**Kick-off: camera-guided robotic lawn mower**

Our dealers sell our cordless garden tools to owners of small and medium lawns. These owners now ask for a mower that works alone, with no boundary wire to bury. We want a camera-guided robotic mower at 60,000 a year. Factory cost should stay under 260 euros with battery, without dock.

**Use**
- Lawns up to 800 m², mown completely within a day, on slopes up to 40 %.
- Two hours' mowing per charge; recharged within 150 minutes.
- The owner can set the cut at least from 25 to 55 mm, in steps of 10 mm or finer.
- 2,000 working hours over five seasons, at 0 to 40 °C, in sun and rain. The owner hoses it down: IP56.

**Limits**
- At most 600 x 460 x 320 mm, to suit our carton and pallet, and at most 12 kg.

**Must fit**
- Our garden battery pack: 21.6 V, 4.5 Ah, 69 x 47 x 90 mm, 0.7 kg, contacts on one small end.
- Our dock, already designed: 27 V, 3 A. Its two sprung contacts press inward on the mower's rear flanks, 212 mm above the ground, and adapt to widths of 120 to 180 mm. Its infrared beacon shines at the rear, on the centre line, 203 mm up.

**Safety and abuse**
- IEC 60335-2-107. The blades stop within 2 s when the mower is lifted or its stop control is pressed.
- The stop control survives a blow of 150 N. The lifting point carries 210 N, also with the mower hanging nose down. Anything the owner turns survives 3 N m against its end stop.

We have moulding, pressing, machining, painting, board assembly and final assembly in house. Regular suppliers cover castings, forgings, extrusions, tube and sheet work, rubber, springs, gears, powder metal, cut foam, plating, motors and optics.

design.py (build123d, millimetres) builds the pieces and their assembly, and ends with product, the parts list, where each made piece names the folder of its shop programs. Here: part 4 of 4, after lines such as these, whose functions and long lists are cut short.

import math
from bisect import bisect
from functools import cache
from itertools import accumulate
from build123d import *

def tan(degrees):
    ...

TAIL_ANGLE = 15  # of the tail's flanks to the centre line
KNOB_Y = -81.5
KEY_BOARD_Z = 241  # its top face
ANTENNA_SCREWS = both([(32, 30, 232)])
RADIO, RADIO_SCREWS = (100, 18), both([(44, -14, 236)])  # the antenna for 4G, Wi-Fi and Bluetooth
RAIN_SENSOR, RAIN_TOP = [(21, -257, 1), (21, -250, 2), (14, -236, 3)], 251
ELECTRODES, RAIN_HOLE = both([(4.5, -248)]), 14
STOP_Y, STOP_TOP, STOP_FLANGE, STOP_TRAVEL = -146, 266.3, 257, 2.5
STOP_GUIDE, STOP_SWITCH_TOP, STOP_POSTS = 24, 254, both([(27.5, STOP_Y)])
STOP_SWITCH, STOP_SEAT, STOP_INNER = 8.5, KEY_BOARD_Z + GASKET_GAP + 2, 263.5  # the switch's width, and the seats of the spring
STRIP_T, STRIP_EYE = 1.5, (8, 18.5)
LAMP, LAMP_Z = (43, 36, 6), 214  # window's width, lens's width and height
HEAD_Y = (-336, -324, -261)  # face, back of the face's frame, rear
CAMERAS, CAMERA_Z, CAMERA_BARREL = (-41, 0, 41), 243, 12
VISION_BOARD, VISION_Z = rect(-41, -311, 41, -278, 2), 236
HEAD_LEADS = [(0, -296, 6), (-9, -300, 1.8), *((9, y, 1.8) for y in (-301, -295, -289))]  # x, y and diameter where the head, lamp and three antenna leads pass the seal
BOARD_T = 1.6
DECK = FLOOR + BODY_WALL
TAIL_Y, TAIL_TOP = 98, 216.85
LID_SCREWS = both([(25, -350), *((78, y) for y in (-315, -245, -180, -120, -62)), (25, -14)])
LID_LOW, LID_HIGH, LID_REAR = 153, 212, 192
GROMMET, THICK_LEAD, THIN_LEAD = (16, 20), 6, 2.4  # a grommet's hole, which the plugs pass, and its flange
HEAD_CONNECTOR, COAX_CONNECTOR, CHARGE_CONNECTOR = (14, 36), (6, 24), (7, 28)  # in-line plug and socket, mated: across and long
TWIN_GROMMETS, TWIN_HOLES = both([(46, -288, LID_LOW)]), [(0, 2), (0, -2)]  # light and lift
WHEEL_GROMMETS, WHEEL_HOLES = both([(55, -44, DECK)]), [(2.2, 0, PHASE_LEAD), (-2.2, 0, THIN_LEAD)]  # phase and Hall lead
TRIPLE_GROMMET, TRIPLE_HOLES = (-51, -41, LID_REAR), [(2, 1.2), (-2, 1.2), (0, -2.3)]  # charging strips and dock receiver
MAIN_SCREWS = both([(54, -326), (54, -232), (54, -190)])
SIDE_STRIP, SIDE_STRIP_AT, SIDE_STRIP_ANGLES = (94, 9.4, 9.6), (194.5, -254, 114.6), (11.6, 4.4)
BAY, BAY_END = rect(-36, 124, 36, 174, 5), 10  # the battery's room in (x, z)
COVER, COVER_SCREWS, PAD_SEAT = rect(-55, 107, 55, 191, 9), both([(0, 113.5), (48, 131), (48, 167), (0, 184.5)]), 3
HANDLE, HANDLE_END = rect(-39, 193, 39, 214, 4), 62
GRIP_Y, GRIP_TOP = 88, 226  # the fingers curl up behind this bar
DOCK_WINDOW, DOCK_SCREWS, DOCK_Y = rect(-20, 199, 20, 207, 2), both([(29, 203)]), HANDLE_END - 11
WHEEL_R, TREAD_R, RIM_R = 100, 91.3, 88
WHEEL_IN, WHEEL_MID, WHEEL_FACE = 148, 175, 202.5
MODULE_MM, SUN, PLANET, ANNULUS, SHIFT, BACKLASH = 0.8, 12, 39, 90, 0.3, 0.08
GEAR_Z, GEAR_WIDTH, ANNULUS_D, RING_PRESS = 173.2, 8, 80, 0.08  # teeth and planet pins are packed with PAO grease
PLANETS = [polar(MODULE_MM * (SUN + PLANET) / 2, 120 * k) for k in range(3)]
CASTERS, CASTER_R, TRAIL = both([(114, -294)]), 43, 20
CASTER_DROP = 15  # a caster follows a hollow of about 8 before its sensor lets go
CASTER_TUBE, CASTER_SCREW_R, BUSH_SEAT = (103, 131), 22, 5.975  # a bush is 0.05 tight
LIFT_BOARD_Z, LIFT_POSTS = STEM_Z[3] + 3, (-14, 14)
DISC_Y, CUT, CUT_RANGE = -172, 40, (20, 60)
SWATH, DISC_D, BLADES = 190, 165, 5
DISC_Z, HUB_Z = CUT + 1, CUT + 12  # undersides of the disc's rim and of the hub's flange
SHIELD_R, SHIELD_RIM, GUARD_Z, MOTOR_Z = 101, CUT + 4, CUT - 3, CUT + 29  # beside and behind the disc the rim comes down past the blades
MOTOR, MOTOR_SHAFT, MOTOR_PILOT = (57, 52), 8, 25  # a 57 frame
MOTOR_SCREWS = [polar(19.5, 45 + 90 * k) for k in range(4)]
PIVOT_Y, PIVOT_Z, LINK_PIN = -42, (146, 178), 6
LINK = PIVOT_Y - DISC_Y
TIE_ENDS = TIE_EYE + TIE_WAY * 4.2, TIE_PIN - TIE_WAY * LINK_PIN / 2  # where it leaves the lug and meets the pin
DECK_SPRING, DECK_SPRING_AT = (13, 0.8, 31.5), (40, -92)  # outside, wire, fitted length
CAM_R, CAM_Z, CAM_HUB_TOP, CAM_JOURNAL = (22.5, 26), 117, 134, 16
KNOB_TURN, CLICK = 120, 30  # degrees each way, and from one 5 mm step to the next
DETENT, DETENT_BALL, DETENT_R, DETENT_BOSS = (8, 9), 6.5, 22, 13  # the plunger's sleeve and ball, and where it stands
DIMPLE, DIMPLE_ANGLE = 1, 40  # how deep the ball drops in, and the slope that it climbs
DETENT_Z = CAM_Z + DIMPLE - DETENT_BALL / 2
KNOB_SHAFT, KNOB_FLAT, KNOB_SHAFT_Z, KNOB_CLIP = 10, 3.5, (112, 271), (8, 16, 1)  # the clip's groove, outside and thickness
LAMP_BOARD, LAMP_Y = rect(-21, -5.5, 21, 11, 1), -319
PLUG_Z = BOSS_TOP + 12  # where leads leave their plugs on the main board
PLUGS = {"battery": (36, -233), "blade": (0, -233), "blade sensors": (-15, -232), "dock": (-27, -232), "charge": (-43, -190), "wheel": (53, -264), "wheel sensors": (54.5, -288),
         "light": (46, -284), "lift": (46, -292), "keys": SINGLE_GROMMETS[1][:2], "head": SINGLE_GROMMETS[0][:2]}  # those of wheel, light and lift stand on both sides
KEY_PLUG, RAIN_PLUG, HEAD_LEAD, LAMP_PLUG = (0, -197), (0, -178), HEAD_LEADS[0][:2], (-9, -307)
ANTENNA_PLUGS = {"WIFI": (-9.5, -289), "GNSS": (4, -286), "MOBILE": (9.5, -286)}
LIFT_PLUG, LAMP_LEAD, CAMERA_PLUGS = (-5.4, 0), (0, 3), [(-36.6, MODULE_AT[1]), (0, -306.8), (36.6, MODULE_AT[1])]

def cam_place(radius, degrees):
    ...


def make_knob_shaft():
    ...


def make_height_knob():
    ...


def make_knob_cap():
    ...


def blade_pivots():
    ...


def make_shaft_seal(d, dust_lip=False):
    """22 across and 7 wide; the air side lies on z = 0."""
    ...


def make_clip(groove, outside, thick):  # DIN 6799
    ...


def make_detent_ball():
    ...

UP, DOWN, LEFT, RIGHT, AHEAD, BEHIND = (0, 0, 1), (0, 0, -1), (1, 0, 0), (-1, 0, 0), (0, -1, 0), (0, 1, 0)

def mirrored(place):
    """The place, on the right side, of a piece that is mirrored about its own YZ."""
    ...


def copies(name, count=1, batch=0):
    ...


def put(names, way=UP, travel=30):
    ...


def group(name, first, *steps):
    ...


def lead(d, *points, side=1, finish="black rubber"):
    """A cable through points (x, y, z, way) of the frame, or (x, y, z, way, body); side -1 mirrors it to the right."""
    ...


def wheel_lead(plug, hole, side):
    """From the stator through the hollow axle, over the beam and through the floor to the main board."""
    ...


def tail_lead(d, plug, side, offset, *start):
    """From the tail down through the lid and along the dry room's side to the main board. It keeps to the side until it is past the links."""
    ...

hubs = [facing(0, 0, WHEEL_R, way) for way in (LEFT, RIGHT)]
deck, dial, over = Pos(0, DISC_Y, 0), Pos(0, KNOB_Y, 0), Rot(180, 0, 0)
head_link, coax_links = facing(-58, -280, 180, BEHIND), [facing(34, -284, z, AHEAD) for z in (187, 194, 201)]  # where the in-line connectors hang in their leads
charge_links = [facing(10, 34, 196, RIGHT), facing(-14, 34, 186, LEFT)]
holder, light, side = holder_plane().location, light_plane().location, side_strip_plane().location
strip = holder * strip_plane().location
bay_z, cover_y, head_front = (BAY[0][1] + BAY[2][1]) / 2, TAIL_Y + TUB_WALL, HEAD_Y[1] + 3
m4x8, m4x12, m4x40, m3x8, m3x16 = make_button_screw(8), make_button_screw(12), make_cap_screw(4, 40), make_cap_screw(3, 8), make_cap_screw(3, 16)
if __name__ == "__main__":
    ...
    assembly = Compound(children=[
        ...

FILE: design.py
        Pos(*cam_place(DETENT_R, 0), DETENT_Z) * make_detent_ball(),  # Detent ball-1
        dial * make_knob_shaft(),  # Knob shaft-1
        dial * Pos(0, 0, CAM_HUB_TOP) * Rot(0, 0, 90) * make_clip(*KNOB_CLIP),  # Knob clip-1
        dial * Pos(0, 0, LID_HIGH + 5) * over * make_shaft_seal(KNOB_SHAFT),  # Knob seal-1
        dial * make_height_knob(),  # Height knob-1
        dial * Pos(0, 0, KNOB_SHAFT_Z[1] + 3) * m4x8,  # Knob screw-1
        dial * make_knob_cap(),  # Knob cap-1
    ])

    GREY, DARK, BLACK, PALE = "#86878a plastic", "#404143 plastic", "#1e1e20 plastic", "#c4c5c7 plastic"
    GLOSS, TYRE, GREEN, ZINC, CAST = "#0e0e10 plastic", "#2a2a2c rubber", "#3f9a2c plastic", "zinc steel", "aluminium"
    made = {
        "Chassis": ("PP-GF30", BLACK), "Lid": ("PP-GF30", BLACK), "Left side pocket": ("ASA", GLOSS), "Right side pocket": ("ASA", GLOSS), "Side strip": ("ASA", "#d6bd08 plastic"),
        "Tail panel": ("PC-ABS", BLACK), "Dock window": ("PC", "#2a1016 plastic"), "Battery cover": ("PC-ABS", BLACK),
        "Shell": ("ASA", GREY), "Badge": ("ASA", PALE), "Bumper": ("ASA", "#2b2b2d plastic"),
        "Left light bezel": ("PC", GLOSS), "Right light bezel": ("PC", GLOSS), "Left light lens": ("PC", GREEN), "Right light lens": ("PC", GREEN),
        "Left contact holder": ("ASA", BLACK), "Right contact holder": ("ASA", BLACK), "Charging strip": ("brass C260", "nickel"),
        "Control panel": ("PC", GLOSS), "Key": ("silicone", TYRE), "Console": ("ASA", DARK), "Chevron window": ("PC", "#303133 plastic"), "Chevron guide": ("PC", "#8fdc5a plastic"),
        "Rain sensor": ("ASA", DARK), "Stop button": ("ASA", "#a8262a plastic"), "Stop spring": ("stainless steel 304", "stainless steel"),
        "Console gasket": ("foam", "black foam"), "Stop gasket": ("foam", "black foam"), "Name plate": ("PC", GLOSS),
        "Head foot": ("ASA", DARK), "Head housing": ("ASA", DARK), "Head seal": ("silicone", TYRE), "Head cap": ("aluminium A380", "#404143 paint"), "Head hood": ("PC", PALE), "Indicator cover": ("PC", "#26272a plastic"), "Head face": ("ASA", DARK),
        "Face plate": ("PC", "#2c2d2f plastic"), "Camera bar": ("aluminium A380", CAST), "Lamp bezel": ("ASA", "#303133 plastic"), "Lamp window": ("PC", "#b4b7ba plastic"),
        "Axle housing": ("PA6-GF30", BLACK), "Left axle post": ("PA6-GF30", BLACK), "Right axle post": ("PA6-GF30", BLACK),
        "Axle beam": ("structural steel S355", "black zinc flake steel"), "Axle clamp": ("structural steel S355", "black zinc flake steel"),
        "Axle": ("stainless steel 420", "stainless steel"), "Motor cup": ("aluminium A380", CAST), "Rotor shaft": ("steel C45", "steel"), "Planet carrier": ("aluminium A380", CAST), "Planet cage": ("aluminium A380", CAST),
        "Sun gear": ("sintered steel", "steel"), "Planet gear": ("acetal (POM)", "white plastic"), "Ring gear": ("steel C45", "steel"),
        "Drum": ("aluminium A380", "black paint"), "Drum cover": ("aluminium A380", CAST),
        "Wheel": ("PP-GF30", DARK), "Tread": ("TPE", TYRE), "Wheel ring": ("ASA", PALE), "Wheel back": ("PP-GF30", BLACK), "Wheel cap": ("ASA", DARK),
        "Caster housing": ("PA6-GF30", BLACK), "Caster stem": ("stainless steel 303", "stainless steel"), "Caster arm": ("zinc", "black paint"),
        "Caster axle": ("stainless steel 304", "stainless steel"), "Caster ball": ("PA6", BLACK),
        "Lift bracket": ("galvanised steel DX51D", ZINC), "Lift link": ("PA6-GF30", BLACK), "Link pin": ("cold-heading steel C10C", ZINC), "Deck spring": ("stainless steel 304", "stainless steel"),
        "Tie spring": ("stainless steel 304", "stainless steel"),
        "Motor carrier": ("PA6-GF30", BLACK), "Boot": ("rubber EPDM", "black rubber"), "Boot ring": ("PP-GF30", BLACK), "Shield": ("PP-GF30", BLACK),
        "Disc hub": ("zinc", "zinc"), "Disc": ("PA6-GF30", BLACK), "Blade": ("stainless steel 420", "stainless steel"), "Blade screw": ("stainless steel 304", "stainless steel"),
        "Height cam": ("acetal (POM)", "white plastic"), "Knob shaft": ("stainless steel 303", "stainless steel"), "Height knob": ("ASA", DARK), "Knob cap": ("ASA", "#6a6b6e plastic"),
        **{f"{name} board": ("FR4", "green") for name in ("Main", "Key", "Vision", "Lamp", "Light", "Lift", "Dock")},
    }
    standard = {
        "TAPPING 3.5x13": ["Lid screw", "Lug screw", "Cover screw", "Shell screw", "Console screw", "Housing screw", "Caster screw", "Bracket screw", "Boot screw"],
        "TAPPING 3.5x9.5": ["Trim screw", "Antenna screw", "Panel screw", "Hood screw"], "TAPPING 3.5x25": ["Head tie"], "TAPPING 3.5x32": ["Axle screw"], "TAPPING 2.9x16": ["Vision screw"],
        "TAPPING 2.9x8": ["Main board screw", "Dock board screw", "Key board screw", "Face screw", "Ring screw", "Lift board screw"],
        "ISO7380 M4x8": ["Front head screw", "Knob screw"], "ISO7380 M4x8, thread lock": ["Wheel screw", "Disc screw"], "ISO7380 M4x12, thread lock": ["Motor screw", "Hub screw"],
        "ISO4762 M4x40": ["Rear head screw"], "ISO4762 M4x18, thread lock": ["Clamp screw"], "ISO4762 M3x8, thread lock": ["Drum screw"], "ISO4762 M3x16, thread lock": ["Cage screw"], "INSERT M4x6": ["Panel insert", "Disc insert"],
        "BEARING 6001": ["Wheel bearing inner", "Wheel bearing outer"], "BEARING 688": ["Rotor bearing inner", "Rotor bearing outer"],  # all with two seals (2RS), greased for life
        "DIN6799 8": ["Knob clip"], "DIN6799 7": ["Ball clip"], "DIN6799 6": ["Stem clip"], "DIN6799 5": ["Pin clip"], "ISO2338 5x14": ["Planet pin"], "ISO2338 3x10": ["Rain electrode"],
        "ORING 82x1.5": ["Drum seal"], "ORING 48x1.5": ["Motor seal"], "MAGNET 6x2": ["Lift magnet"],
    }
    wheel_motor, blade_motor = "frameless brushless motor 50 x 14, wound for 21.6 V, 0.42 N m at 430 rpm, Hall sensors", "brushless motor, 57 frame, 21.6 V 88 W 3000 rpm, Hall sensors, shaft seal"
    plunger, switch = "press-in ball plunger 8 x 9, stainless, stroke 1.9, 15 to 30 N", "sealed push switch 8.5 x 8.5, IP67, two poles, normally closed, opens at 0.8 of 3 mm, 30 V 0.3 A"
    grommet = lambda leads: (f"slit sealing grommet for {leads}, EPDM, for a 16 mm hole in a 3 mm wall", "rubber", "black rubber", 2)
    units = {
        "Stator": (wheel_motor, "laminated silicon steel", "steel", 70), "Windings": (wheel_motor, "copper, potted", "copper", 22), "Rotor": (wheel_motor, "steel ring with neodymium magnets", "nickel", 49),
        "Motor sensors": (wheel_motor, "glass-epoxy board", "green", 2), "Axle potting": ("silicone potting compound", "silicone", "black rubber", 0.4),
        "Blade motor": (blade_motor, "steel, copper and aluminium", "black paint", 370), "Blade rotor": (blade_motor, "steel with neodymium magnets", "steel", 150),
        "Battery": ("lithium-ion battery pack 21.6 V 4.5 Ah, 6S1P, keyed, with protection, fuse and thermistor", "cells in a PC-ABS case", "#2c2d30 plastic", 700),
        "Battery socket": ("blade socket for a battery pack, 4 poles, keyed, 30 V 25 A", "PA6-GF30", BLACK, 7), "Battery pad": ("self-adhesive foam pad 50 x 30 x 6", "foam", "black foam", 2),
        "Antenna": ("GNSS patch antenna, L1 and L5, active, 3.3 V", "ceramic on FR4", "#d8cfb8 plastic", 42),
        "Radio antenna": ("printed antenna 100 x 18 with two feeds: 4G 700 to 2700 MHz, Wi-Fi and Bluetooth 2.4 GHz", "FR4", "green", 6),
        "Head connector": ("sealed in-line connector, 6 poles, keyed and latched, IP67, 30 V 2 A", "PA6-GF30", BLACK, 7),
        "Coax connector": ("sealed in-line coaxial connector, 50 ohm, keyed", "brass in a PA6 sleeve", BLACK, 1.5),
        "Charge connector": ("sealed in-line connector, one pole, keyed and latched, IP67, 30 V 8 A", "PA6-GF30", BLACK, 1.5),
        "Wave washer": ("wave spring washer for a 688 bearing, 12.6 x 15.8, 1.6 high free, 25 N at 1", "spring steel", "steel", 0.1),
        "Camera": ("global-shutter camera module, M12 lens, MIPI on a flex tail with a press-on plug, 3.3 V 0.3 W", "aluminium and glass", "black plastic", 9), "Lens window": ("glass window 12 x 0.9, coated", "glass", "clear", 0.3),
        "Compute module": ("vision computing module, 10 TOPS, with GNSS, 4G with eSIM, Wi-Fi and Bluetooth, 5 V 4 W", "FR4 under a shield", "nickel", 6), "Thermal pad": ("thermal pad 20 x 20 x 1.2", "silicone", "#7f9fc0 rubber", 1.4),
        "Cap pad": ("thermal pad 12 x 12 x 2", "silicone", "#7f9fc0 rubber", 0.8),
        "Stop switch": (switch, "PA6", BLACK, 1), "Stop plunger": (switch, "acetal", "white plastic", 0.2),
        "Detent body": (plunger, "stainless steel", "stainless steel", 1.3), "Detent ball": (plunger, "hardened steel", "hardened steel", 1.1),
        "Wheel seal": ("rotary shaft seal 12 x 22 x 7, type AS with dust lip, nbr", "rubber", "black rubber", 4.1), "Knob seal": ("rotary shaft seal 10 x 22 x 7, type A, nbr", "rubber", "black rubber", 4.4),
        "Stem bush": ("flanged sintered bush 8 x 12 x 8, flange 16", "sintered bronze", "bronze", 4.5), "Ball bush": ("flanged sintered bush 8 x 12 x 12, flange 16", "sintered bronze", "bronze", 6.2),
        "Lid seal": ("endless sealing cord 3, silicone", "silicone", "#b04030 rubber", 7), "Cover seal": ("endless sealing cord 2.5, silicone", "silicone", "#b04030 rubber", 1.5),
        "Single grommet": grommet("a lead of 6"), "Twin grommet": grommet("two leads of 2.4"), "Triple grommet": grommet("three leads of 2.4"),
        "Wheel grommet": grommet("a lead of 3.2 and one of 2.4"),
        "Vent": ("weldable membrane vent 19, IP67, on a polypropylene backing", "PP", "white plastic", 0.1),
    }
    pieces = {name: {"folder": name.lower().replace(" ", "_"), "material": material, "finish": finish} for name, (material, finish) in made.items()}
    pieces |= {name: {"bought": size} for size, names in standard.items() for name in names}
    pieces |= {name: dict(zip(("bought", "material", "finish", "grams"), unit)) for name, unit in units.items()}
    for name in ("Front head screw", "Rear head screw", "Knob screw", "Disc screw", "Hub screw", "Motor screw", "Wheel screw", "Drum screw", "Clamp screw", "Hood screw", "Ball clip", "Stem clip"):  # these get wet
        pieces[name]["finish"] = "black zinc flake steel"
    pieces["Rain electrode"]["finish"] = "stainless steel"
    pieces["Caster housing"]["set"] = True
    for name in ("Stem clip", "Ball clip", "Pin clip", "Knob clip"):
        pieces[name]["flexible"] = True
    tapped = lambda x, y, z, depth: {"male": False, "d": 4, "pitch": 0.7, "from": [x, y, z], "to": [x, y, z + depth]}
    pieces["Blade motor"]["threads"] = [tapped(x, y, MOTOR_Z, 8) for x, y in MOTOR_SCREWS]
    pieces["Blade rotor"]["threads"] = [tapped(0, 0, HUB_Z + 1, 9)]

    hinge = lambda name, on, at, axis, **more: {"name": name, "type": "hinge", "on": on, "moves": name, "at": list(at), "axis": list(axis), **more}
    slide = lambda name, at, travel: {"name": name, "type": "slide", "on": "frame", "moves": name, "at": list(at), "axis": list(UP), "range": [-travel, 0]}
    lift_angle = round(math.degrees(math.asin((CUT_RANGE[1] - CUT) / LINK)), 2)
    bodies = {
        "frame": ["Chassis-1"],
        "knob": ["Height cam-1", "Knob shaft-1", "Knob clip-1", "Height knob-1", "Knob screw-1", "Knob cap-1"], "detent": ["Detent ball-1"],
        "lower link": ["Lift link-1"], "upper link": ["Lift link-2"],
        "deck": ["Motor carrier-1", "Motor seal-1", "Blade motor-1", "Boot-1", "Shield-1", *copies("Motor screw", 4), *copies("Link pin", 2, 1), *copies("Pin clip", 2, 1)],
        "disc": ["Blade rotor-1", "Disc hub-1", "Hub screw-1", "Disc-1", *copies("Disc screw", 3), *copies("Disc insert", BLADES), *copies("Blade screw", BLADES)],
        **{f"blade {k}": [name] for k, name in enumerate(copies("Blade", BLADES), 1)},
        "stop button": ["Stop button-1"], "stop switch": ["Stop plunger-1"],
    }
    joints = [
        hinge("knob", "frame", (0, KNOB_Y, CAM_Z), UP, range=[-KNOB_TURN, KNOB_TURN], holds_by=["Detent ball-1", "Height cam-1"]),
        slide("detent", (*cam_place(DETENT_R, 0), DETENT_Z), DIMPLE + 0.1),
        *(hinge(name, "frame", (0, PIVOT_Y, z), RIGHT, range=[-lift_angle, lift_angle]) for name, z in zip(("lower link", "upper link"), PIVOT_Z)),
        hinge("deck", "lower link", (0, DISC_Y, PIVOT_Z[0]), LEFT, range=[-lift_angle, lift_angle]),
        hinge("disc", "deck", (0, DISC_Y, HUB_Z), UP),
        *(hinge(f"blade {k}", "disc", (x, DISC_Y + y, CUT), UP) for k, (x, y) in enumerate(blade_pivots(), 1)),
        slide("stop button", (0, STOP_Y, STOP_FLANGE), STOP_TRAVEL), slide("stop switch", (0, STOP_Y, STOP_SWITCH_TOP), STOP_TRAVEL),
    ]
    # The head's three seams and the control panel's ledge are sealed with a bead of silicone. Foam pad, gaskets, plates and knob cap are self-adhesive, and the thermal pads hold by their own tack
    glued = [("Badge", "Shell"), ("Dock window", "Tail panel"), ("Battery socket", "Tail panel"), ("Battery pad", "Battery cover"), ("Chevron window", "Console"), ("Chevron guide", "Chevron window"),
             ("Rain sensor", "Console"), ("Indicator cover", "Head cap"), ("Face plate", "Head face"), ("Lamp bezel", "Head foot"), ("Lamp window", "Lamp bezel"), ("Lamp board", "Lamp bezel"),
             ("Head face", "Head housing"), ("Head cap", "Head housing"), ("Head cap", "Head face"), ("Thermal pad", "Compute module"), ("Knob cap", "Height knob"),
             ("Name plate", "Head hood"), ("Control panel", "Shell"), ("Console gasket", "Console"), ("Stop gasket", "Key board")]
    joins = [[f"{a}-1", f"{b}-1", "glue"] for a, b in glued]
    joins += [[f"{a}-1", f"{b}-1", "press"] for a, b in [("Knob seal", "Lid"), ("Detent body", "Chassis"), ("Knob shaft", "Height cam")]]
    joins += [["Compute module-1", "Vision board-1", "solder"], ["Stop switch-1", "Key board-1", "solder"], ["Vent-1", "Lid-1", "weld"], ["Triple grommet-1", "Lid-1", "snap"], ["Head seal-1", "Head housing-1", "snap"]]
    for name, count, host, how in [("Lens window", 3, "Head face", "glue"), ("Camera", 3, "Camera bar", "glue"), ("Cap pad", 2, "Camera bar", "glue"), ("Rain electrode", 2, "Rain sensor", "glue"),
                                   ("Panel insert", 4, "Control panel", "press"), ("Disc insert", BLADES, "Disc", "press")]:  # the knurled inserts are melted in
        joins += [[copy, f"{host}-1", how] for copy in copies(name, count)]
    joins += [[*p, "glue"] for p in zip(copies("Blade screw", BLADES), copies("Disc insert", BLADES))]  # the locking patch
    couples, drives, runners, wheel_units, caster_units, lights, trims = [], [], [], [], [], [], []

    for k, (hand, out, inward) in enumerate([("left", LEFT, RIGHT), ("right", RIGHT, LEFT)]):
        own = lambda name, count=1: copies(name, count, k)
        the = lambda name: own(name)[0]
        Hand, (x, y) = hand.title(), CASTERS[k]
        big = [[a, b] for a, b in zip(own("Wheel bearing inner", 2), own("Wheel bearing outer", 2))]
        small = [[a, b] for a, b in zip(own("Rotor bearing inner", 2), own("Rotor bearing outer", 2))]
        bodies[f"{hand} wheel"] = [*map(the, ["Wheel", "Tread", "Wheel ring", "Wheel back", "Wheel cap", "Drum", "Drum cover", "Ring gear", "Drum seal", "Wheel seal"]),
                                   *own("Wheel bearing outer", 2), *own("Drum screw", 6), *own("Wheel screw", 4), *own("Ring screw", 3)]
        bodies[f"{hand} rotor"] = [the("Rotor shaft"), the("Rotor"), the("Sun gear"), *own("Rotor bearing inner", 2)]
        bodies[f"{hand} caster"] = [the("Caster stem"), the("Caster arm"), the("Caster axle"), the("Stem clip"), the("Lift magnet"), *own("Ball clip", 2)]
        joints += [hinge(f"{hand} {name}", "frame", (out[0] * WHEEL_MID, 0, WHEEL_R), LEFT) for name in ("wheel", "rotor")]
        joints.append({"name": f"{hand} caster", "type": "turn-slide", "on": "frame", "moves": f"{hand} caster", "at": [x, y, CASTER_TUBE[0]], "axis": list(UP), "range": [-CASTER_DROP, 0], "lifted": True})
        for n, (gear, at) in enumerate(zip(own("Planet gear", 3), PLANETS), 1):
            bodies[f"{hand} planet {n}"] = [gear]
            joints.append(hinge(f"{hand} planet {n}", "frame", (hubs[k] * Pos(*at, GEAR_Z)).position, LEFT))
            couples.append({"follows": f"{hand} planet {n}", "drive": f"{hand} wheel", "ratio": ANNULUS / PLANET, "between": [gear, the("Ring gear")]})
        couples.append({"follows": f"{hand} rotor", "drive": f"{hand} planet 1", "ratio": -PLANET / SUN, "between": [the("Sun gear"), own("Planet gear", 3)[0]]})
        drives.append({"joint": f"{hand} wheel", "by": [the("Stator"), the("Rotor")], "rated": 2.9, "peak": 8, "speed": 345})
        runners.append([f"{hand} wheel", the("Tread")])
        for n, (ball, bush) in enumerate(zip(own("Caster ball", 2), own("Ball bush", 2)), 1):
            bodies[f"{hand} ball {n}"] = [ball, bush]
            joints.append(hinge(f"{hand} ball {n}", f"{hand} caster", (x, y + TRAIL, CASTER_R), LEFT))
            joins.append([bush, ball, "press"])
            runners.append([f"{hand} ball {n}", ball])
        # The outer wheel bearing's inner ring is only a push fit on the cage's stub
        pressed = [(the("Ring gear"), the("Drum cover")), (the("Wheel seal"), the("Drum")), (the("Axle"), the("Motor cup")),
                   (big[0][0], the("Axle")), (big[0][1], the("Drum")), (big[1][0], the("Planet cage")), (big[1][1], the("Drum cover")),
                   (small[0][0], the("Rotor shaft")), (small[1][0], the("Rotor shaft")), (small[1][1], the("Planet carrier")),
                   *((pin, the("Planet carrier")) for pin in own("Planet pin", 3)), *((bush, the("Caster housing")) for bush in own("Stem bush", 2)),
                   (the("Caster stem"), the("Caster arm")), (the("Caster axle"), the("Caster arm"))]
        bonded = [(the("Stator"), the("Motor cup")), (the("Rotor"), the("Rotor shaft")), (the("Sun gear"), the("Rotor shaft")), (the("Axle potting"), the("Axle")),
                  (the("Lift magnet"), the("Caster stem")), (the("Side strip"), f"{Hand} side pocket-1"),
                  (f"{Hand} light bezel-1", "Shell-1"), (f"{Hand} light lens-1", f"{Hand} light bezel-1"), (the("Light board"), f"{Hand} light lens-1"), (the("Charging strip"), f"{Hand} contact holder-1")]
        joins += [[*p, "press"] for p in pressed] + [[*p, "glue"] for p in bonded] + [[the("Tread"), the("Wheel"), "overmould"], [the("Wheel cap"), the("Wheel"), "snap"]]
        joins.append([the("Caster housing"), own("Stem bush", 2)[0], "stake"])

        wheel_units += [
            group(f"{hand} drum", the("Drum"), put(big[0], out, 60), put(the("Wheel seal"), inward), put(the("Drum seal"), out)),
            group(f"{hand} rotor", the("Rotor shaft"), put(the("Rotor"), inward), put(small[0], inward)),
            group(f"{hand} carrier", the("Planet carrier"), put(small[1], inward), put(own("Planet pin", 3), out)),
            group(f"{hand} motor", the("Motor cup"), put([the("Stator"), *own("Windings", 2), the("Motor sensors")], out), put(the("Wave washer"), out), put(f"@{hand} rotor", out), put(f"@{hand} carrier", out),
                  put(the("Sun gear"), out), put(own("Planet gear", 3), out), put(the("Planet cage"), out), put(own("Cage screw", 3), out)),
            group(f"{hand} cover", the("Drum cover"), put(big[1], inward), put(the("Ring gear"), inward)),
            group(f"{hand} tyre", the("Wheel"), put(the("Tread"), out, 60), put(the("Wheel ring"), out)),
            group(f"{hand} wheel", the("Axle"), put(f"@{hand} motor", out), put(f"@{hand} drum", inward, 120), {"put": [the("Axle potting")], "in_place": "poured"}, put(f"@{hand} cover", out), put(own("Drum screw", 6), out),
                  put(f"@{hand} tyre", out, 60), put(own("Wheel screw", 4), out), put(the("Wheel back"), inward, 140), put(own("Ring screw", 3), inward, 60), put(the("Wheel cap"), out))]
        halves = [group(f"{hand} ball {n}", ball, put(bush, way)) for n, (ball, bush, way) in enumerate(zip(own("Caster ball", 2), own("Ball bush", 2), (RIGHT, LEFT)), 1)]
        caster_units += [
            group(f"{hand} housing", the("Caster housing"), put(own("Stem bush", 2)[0], DOWN), put(own("Stem bush", 2)[1])), put(f"@{hand} housing"), put(own("Caster screw", 3)), *halves,
            group(f"{hand} caster", the("Caster arm"), put(the("Caster stem")), put(the("Lift magnet")), put(the("Caster axle"), out, 40), put(f"@{hand} ball 1", LEFT), put(f"@{hand} ball 2", RIGHT),
                  put(own("Ball clip", 2)[0], AHEAD, 6.5), put(own("Ball clip", 2)[1], BEHIND, 6.5)),
            put(f"@{hand} caster", DOWN, 110), put(the("Stem clip"), RIGHT, 12), put(the("Lift board")), put(own("Lift board screw", 2))]
        lights += [group(f"{hand} light", f"{Hand} light bezel-1", put(f"{Hand} light lens-1", DOWN), put(the("Light board"), DOWN)), put(f"@{hand} light", DOWN),
                   group(f"{hand} contact", f"{Hand} contact holder-1", put(the("Charging strip"), (out[0], tan(TAIL_ANGLE), 0))), put(f"@{hand} contact", DOWN, 60)]
        trims += [group(f"{hand} pocket", f"{Hand} side pocket-1", put(the("Side strip"), (out[0], -tan(SIDE_STRIP_ANGLES[1]), 0))), put(f"@{hand} pocket", out)]
    # No gear lies between these: the fourth pin closes a parallelogram, which turns both links alike and keeps the disc level
    couples += [{"follows": "upper link", "drive": "lower link", "ratio": 1, "between": ["Lift link-2", "Link pin-4"]},
                {"follows": "deck", "drive": "lower link", "ratio": 1, "between": ["Link pin-4", "Lift link-2"]}]
    drives.append({"joint": "disc", "by": ["Blade motor-1", "Blade rotor-1"], "rated": 0.28, "peak": 0.7, "speed": 18000})

    order = [
        {"put": ["Chassis-1"]}, put(["Detent body-1", "Detent ball-1"]), *caster_units,
        group("cam", "Height cam-1", put("Knob shaft-1"), put("Knob clip-1", AHEAD, 12)), put("@cam"), put("Deck spring-1"),
        group("deck", "Motor carrier-1", put("Motor seal-1", UP, 130), put(["Blade motor-1", "Blade rotor-1"], UP, 130), put(copies("Lift link", 2), BEHIND, 60), put("Tie spring-1", BEHIND, 100),
              put("Lift bracket-1", BEHIND), put(copies("Link pin", 5), LEFT, 100), put(copies("Pin clip", 5), BEHIND, 10)),
        put("@deck", UP, 160), put(copies("Bracket screw", 4), UP, 70),
        put("Boot-1", DOWN, 70), put("Boot ring-1", DOWN, 70), put(copies("Boot screw", 6), DOWN), put("Shield-1", DOWN), put(copies("Motor screw", 4), DOWN),
        put("Main board-1"), put(copies("Main board screw", len(MAIN_SCREWS))),
        # Wheels and tail go on, and their leads are plugged into the main board, while the dry room is still open.
        *wheel_units, group("rear axle", "Axle beam-1", put("@left wheel"), put("@right wheel"), put(copies("Axle clamp", 2)), put(copies("Clamp screw", 4), DOWN)),
        put("@rear axle", DOWN, 200), put(copies("Wheel grommet", 2)), put("Left axle post-1", UP, 80), put("Right axle post-1", UP, 80),
        put("Axle housing-1", DOWN), put([*copies("Axle screw", 8), *copies("Housing screw", 2)], DOWN, 50),
        group("tail", "Tail panel-1", put("Dock window-1", BEHIND), put("Battery socket-1", AHEAD), put("Dock board-1", AHEAD), put(copies("Dock board screw", 2), AHEAD)), put("@tail", BEHIND, 110),
        *trims, put(copies("Lug screw", 6)), put("Lid seal-1"),
        group("lid", "Lid-1", put([*copies("Single grommet", 3), *copies("Twin grommet", 2), "Triple grommet-1"]), put("Vent-1"), put("Knob seal-1")), put("@lid", UP, 160), put(copies("Lid screw", len(LID_SCREWS))),
        put(["Head connector-1", *copies("Charge connector", 2)]), *(put(name) for name in copies("Coax connector", 3)),
        group("console", "Console-1", put("Chevron window-1"), put("Chevron guide-1", DOWN), put("Rain sensor-1"), put(copies("Rain electrode", 2)), put("Console gasket-1", DOWN), put("Stop button-1", DOWN)),
        group("keys", "Key board-1", put(["Stop switch-1", "Stop plunger-1"]), put("Stop gasket-1"), put(copies("Key", 4))),
        group("panel", "Control panel-1", put(copies("Panel insert", 4)), put("Stop spring-1"), put("@console"), put(copies("Console screw", 4), DOWN), put("@keys", DOWN), put(copies("Key board screw", 4), DOWN)),
        group("shell", "Shell-1", put("Badge-1"), *lights, put("Bumper-1", DOWN), put(copies("Trim screw", 8), DOWN), put(["Antenna-1", "Radio antenna-1"], DOWN), put(copies("Antenna screw", 4), DOWN),
              put("@panel"), put(copies("Panel screw", 6), DOWN)),
        put("@shell", UP, 200), put(copies("Shell screw", 8), DOWN, 130),
        put("Height knob-1"), put("Knob screw-1"), put("Knob cap-1"),
        group("cameras", "Camera bar-1", put(["Camera-1", "Camera-3"], BEHIND), put("Camera-2"), put(copies("Cap pad", 2))),
        group("face", "Head face-1", put(copies("Lens window", 3), AHEAD), put("Face plate-1", AHEAD), put("@cameras", BEHIND), put(copies("Face screw", 2), BEHIND)),
        group("computer", "Vision board-1", put("Compute module-1"), put("Thermal pad-1")),
        group("lamp", "Lamp bezel-1", put("Lamp window-1", BEHIND), put("Lamp board-1", BEHIND)),
        group("cap", "Head cap-1", put("Indicator cover-1")), group("foot", "Head foot-1", put("@lamp")),
        group("head", "Head housing-1", put("@computer"), put("@face"), put(copies("Vision screw", 4)), put("@cap"), put("Head seal-1", DOWN), put("@foot", DOWN), put(copies("Head tie", 2), DOWN)),
        put("@head"), put(copies("Front head screw", 2)), put(copies("Rear head screw", 2), UP, 50),
        group("hood", "Head hood-1", put("Name plate-1")), put("@hood"), put(copies("Hood screw", 2)),
        put("Disc hub-1", DOWN), put("Hub screw-1", DOWN),
        group("disc", "Disc-1", *(put(copies(name, BLADES), DOWN) for name in ("Disc insert", "Blade", "Blade screw"))), put("@disc", DOWN), put(copies("Disc screw", 3), DOWN),
        put("Battery-1", BEHIND, 100), group("cover", "Battery cover-1", put("Cover seal-1", AHEAD), put("Battery pad-1", AHEAD)), put("@cover", BEHIND), put(copies("Cover screw", len(COVER_SCREWS)), BEHIND),
    ]

    # Rails: VBAT, 21.6 V from the battery through a 20 A fuse (9 A at rated load, 21 A for moments). The dock's 27 V, 3 A feeds a charger on the main board, which runs on the dock alone
    #   and gives VBAT 2.5 A up to 25.2 V, within the temperatures that the pack's thermistor allows; so it wakes a pack that has cut out.
    #   VSYS, 1 A from the dock, or from VBAT through the main switch: converter, gate drivers and relay coil. The power key closes that switch, and the controller holds it; open, the robot draws about 0.1 mA.
    #   VMOT, 16 A from VBAT through the stop relay: the three bridges.
    #   5 V, 2 A from the converter: compute module, lamp, lights and Hall sensors. 3.3 V, 0.3 A from it: controller, latches, inertial sensor, keys, lift sensors and dock receiver.
    # Each wheel motor: a bridge limited to 4.2 A (1.5 A at rated torque), a phase lead and a Hall lead through its axle. Blade motor: a bridge limited to 12.5 A (4.6 A rated, 11.5 A peak), two leads in a loop.
    #   The controller reads all three currents: it limits the windings' heating, and a rise at the wheels tells it that the fixed bumper has met something.
    #   It runs the disc at 2400 rpm, and at 3000 while the blade motor's current shows thick grass.
    # Stop switch: each pole has its own wire in the key lead and its own latch, which only the start key sets. Either latch drops the relay, which takes VMOT off the battery
    #   and puts it on a brake resistor; the first also turns the bridges to braking. The controller can read the latches, but not set them.
    # Lift sensors and side lights: a lead each; a broken lead reads as lifted. When both casters drop, a gate brakes the bridges; for one caster, or a tilt, the controller does.
    # Rain electrodes: key board. Cameras, lamp and both antennas: vision board. The head's four leads end in connectors, which are drawn up through the panel and mated before it is set down.
    # Every lead to the shell has a loop and a plug outside the lid, so that the shell can be lifted and unplugged.
    on = lambda place, x, y, z, way: (*(place * Pos(x, y, z)).position, way)
    through = lambda link, size, way: [on(link, 0, 0, end * size[1] / 2, way) for end in (-1, 1)]
    (head_x, head_y), (gx, gy, gz), apart, socket_top = PLUGS["head"], TWIN_GROMMETS[0], TWIN_HOLES[0][1], VISION_Z + BOARD_T + 3.4
    feeds = [(-25, RADIO_SCREWS[0][1], RADIO_SCREWS[0][2] - 3, AHEAD), (0, ANTENNA_SCREWS[0][1] - 15, 228.5, AHEAD), (25, RADIO_SCREWS[0][1], RADIO_SCREWS[0][2] - 3, AHEAD)]
    cables = [
        tail_lead(THICK_LEAD, "battery", 1, (0, 0), (0, BAY_END - 9.5, bay_z, AHEAD), (6, -18.5, bay_z + 20, (0.3, 0, 1)), (14, -18, LID_REAR, (0.1, 0, 1)), (32, -30, LID_REAR + 24, (1, -0.6, 0))),
        tail_lead(THIN_LEAD, "charge", -1, TRIPLE_HOLES[0], on(strip, *STRIP_EYE, 0, DOWN), (48, 36, 196, RIGHT), *through(charge_links[0], CHARGE_CONNECTOR, RIGHT), (-25, 34, 196, RIGHT), (-38, 15, 200, AHEAD), (-47, -28, 205, AHEAD)),
        tail_lead(THIN_LEAD, "charge", -1, TRIPLE_HOLES[1], on(mirrored(strip), -STRIP_EYE[0], STRIP_EYE[1], 0, DOWN), (-50, 37, 191, (1, -0.1, 0)), *through(charge_links[1], CHARGE_CONNECTOR, LEFT), (22, 18, 188, AHEAD),
                  (10, 6, 188, RIGHT), (-30, 2, 192, (-1, -0.5, 0.2)), (-52, -28, 205, AHEAD)),
        tail_lead(THIN_LEAD, "dock", -1, TRIPLE_HOLES[2], (0, DOCK_Y - 8, DOCK_SCREWS[0][1], AHEAD), (-15, 15, 206, (-0.5, -1, 0)), (-45, -28, 210, (-0.5, -1, 0))),
        *(wheel_lead(plug, hole, side) for side in (1, -1) for plug, hole in zip(("wheel", "wheel sensors"), WHEEL_HOLES)),
        *(lead(d, (x, DISC_Y - 22, MOTOR_Z + MOTOR[1], UP, "deck"), (x, DISC_Y - 22, 152, UP, "deck"), (x, DISC_Y - 40, 172, AHEAD, "deck"), (PLUGS[plug][0], PLUGS[plug][1], PLUG_Z + 6, DOWN), (*PLUGS[plug], PLUG_Z, DOWN))
          for d, plug, x in ((4, "blade", 2.2), (3, "blade sensors", -2.2))),
        lead(THICK_LEAD, (head_x, head_y, PLUG_Z, UP), (head_x, head_y, LID_LOW + 4, UP), (-22, -314, 178, (-1, -0.5, 0.1)), *through(head_link, HEAD_CONNECTOR, BEHIND), (-36, -244, 194, (1, 0, 0.1)), (-8, -272, 191, (0.3, -1, 0)),
             (*HEAD_LEAD, 212, UP), (*HEAD_LEAD, VISION_Z - 6, UP)),
        lead(THICK_LEAD, (*PLUGS["keys"], PLUG_Z, UP), (*PLUGS["keys"], LID_LOW + 4, UP), (20, -276, 176, (1, -0.2, 0)), (62, -262, 186, (0.2, 1, 0.3)), (38, -242, 194, (-1, -0.2, 0.3)), (7, -240, 212, (-0.6, 0.4, 0.7)),
             (KEY_PLUG[0], -220, 229, (0, 1, 0.45)), (KEY_PLUG[0], KEY_PLUG[1] - 4, KEY_BOARD_Z - 5.5, (0, 1, 0.2))),
        *(lead(THIN_LEAD, (*PLUGS["light"], PLUG_Z, UP), (gx, gy + apart, gz - 6, UP), (gx, gy + apart, gz + 4, UP), (62, -280, 168, LEFT), (84, -240, 160, BEHIND), (98, -205, 156, LEFT), (110, -238, 160, AHEAD),
               (122, -256, 168, (1, -0.2, 0.3)), on(light, 0, 0, -5, (1, 0, 0.6)), side=side) for side in (1, -1)),
        *(lead(THIN_LEAD, (*PLUGS["lift"], PLUG_Z, UP), (gx, gy - apart, gz - 6, UP), (gx, gy - apart, gz + 4, UP), (60, -292, 168, LEFT), (98, -294, LIFT_BOARD_Z + 20, LEFT),
               (CASTERS[0][0] + LIFT_PLUG[0], CASTERS[0][1], LIFT_BOARD_Z + 8, DOWN), side=side) for side in (1, -1)),
        *(lead(1.2, (x, y, RAIN_TOP - 8, DOWN), (x, y, 227, DOWN), (2 * x, y + 10, 222, BEHIND), (3 * x, -200, 230, BEHIND), (x / 4, RAIN_PLUG[1] - 3, KEY_BOARD_Z - 6, BEHIND)) for x, y in ELECTRODES),
        *(lead(d, feed, (16 * (k - 0.5), -50, 226, AHEAD) if k else (-8, -45, 228, (1, -1, 0)), (16 + 2 * k, -110, 224, AHEAD), (20 + 2 * k, -215, 220, AHEAD), *through(link, COAX_CONNECTOR, AHEAD), (22, -314, 184 + 5 * k, RIGHT),
               (x, y, 208, UP), (x, y, 226, UP), (*plug, VISION_Z - 2, (plug[0] - x, plug[1] - y, 0)))
          for k, (feed, link, (x, y, d), plug) in enumerate(zip(feeds, coax_links, HEAD_LEADS[2:], ANTENNA_PLUGS.values()))),
        lead(HEAD_LEADS[1][2], (0, LAMP_Y + BOARD_T + 4, LAMP_Z + LAMP_LEAD[1], BEHIND), (-5, -306, 214, (-0.6, 1, -0.2)), (*HEAD_LEADS[1][:2], 219, UP), (*HEAD_LEADS[1][:2], 226, UP), (*LAMP_PLUG, VISION_Z - 4, (0, -1, 0.4))),
        *(lead(0.3, (x, HEAD_Y[1] + 11, CAMERA_Z + 5, BEHIND), (plug_x, HEAD_Y[1] + 17, CAMERA_Z + 10, BEHIND), (plug_x, plug_y + 3, CAMERA_Z + 3, DOWN), (plug_x, plug_y, socket_top, AHEAD), finish="#c98a2b plastic")
          for x, (plug_x, plug_y) in zip(CAMERAS, CAMERA_PLUGS)),
    ]

    product = {
        "name": "Camera-guided robotic lawn mower", "yearly": 60000, "pieces": pieces, "bodies": bodies, "joins": joins, "joints": joints, "couples": couples, "drives": drives,
        "followers": [{"joint": "lower link", "between": ["Lift link-1", "Height cam-1"], "toward": -1}, {"joint": "detent", "between": ["Detent ball-1", "Height cam-1"], "toward": 1},
                      {"joint": "stop switch", "between": ["Stop plunger-1", "Stop button-1"], "toward": 1}],
        "stops": [*({"joint": "knob", "at": at, "between": ["Height cam-1", "Chassis-1"]} for at in (-KNOB_TURN, KNOB_TURN)),
                  {"joint": "stop button", "at": 0, "between": ["Stop button-1", "Console-1"]}, {"joint": "stop button", "at": -STOP_TRAVEL, "between": ["Stop button-1", "Control panel-1"]}],
        "springs": [{"copy": "Stop spring-1", "from": ["frame", [0, STOP_Y, STOP_SEAT]], "to": ["stop button", [0, STOP_Y, STOP_INNER]]},
                    {"copy": "Tie spring-1", "from": ["deck", list(TIE_ENDS[0])], "to": ["frame", list(TIE_ENDS[1])]},
                    {"copy": "Deck spring-1", "from": ["frame", [*DECK_SPRING_AT, DECK]], "to": ["lower link", [*DECK_SPRING_AT, DECK + DECK_SPRING[2]]]}],
        "slings": [["Boot-1", "frame", "deck"]],  # a rubber bellows, listed with the deck though its upper flange stays on the floor
        "rolls": {"along": list(AHEAD), "wheels": runners},
        "cables": cables, "order": order,
        "show": [{"move": {"knob": KNOB_TURN}, "seconds": 0.7}, {"move": {"knob": -KNOB_TURN / 2}, "seconds": 1}, {"light": True, "seconds": 0.2},
                 {"move": {"roll": 600, "disc": -2880}, "seconds": 2.4, "steady": True}, {"move": {"left caster.turn": 180, "right caster.turn": -180, "roll": 560}, "seconds": 0.7},
                 {"move": {"roll": 400, "disc": -3960}, "seconds": 0.8, "steady": True}, {"move": {"stop button": -STOP_TRAVEL}, "seconds": 0.3}],
        "spec": {"size": [525, 413, 281], "grams": 10700, "volts": 21.6, "rpm": 3000, "run_hours": 2,
                 "watts": 42,  # the mean while it mows
                 "ip": 56,
                 "loads": [{"joint": "knob", "newton_metres": 3}, {"on": "Stop button-1", "newtons": 150, "way": list(DOWN), "at": [0, STOP_Y, STOP_TOP]},
                           {"on": "Tail panel-1", "newtons": 210, "way": list(UP), "at": [0, (GRIP_Y + TAIL_Y) / 2, HANDLE[2][1]]},
                           {"on": "Tail panel-1", "newtons": 210, "way": [0, 0.9, 0.4], "at": [0, GRIP_Y, HANDLE[2][1] + 4]}]},  # lifted, and hanging nose down
    }
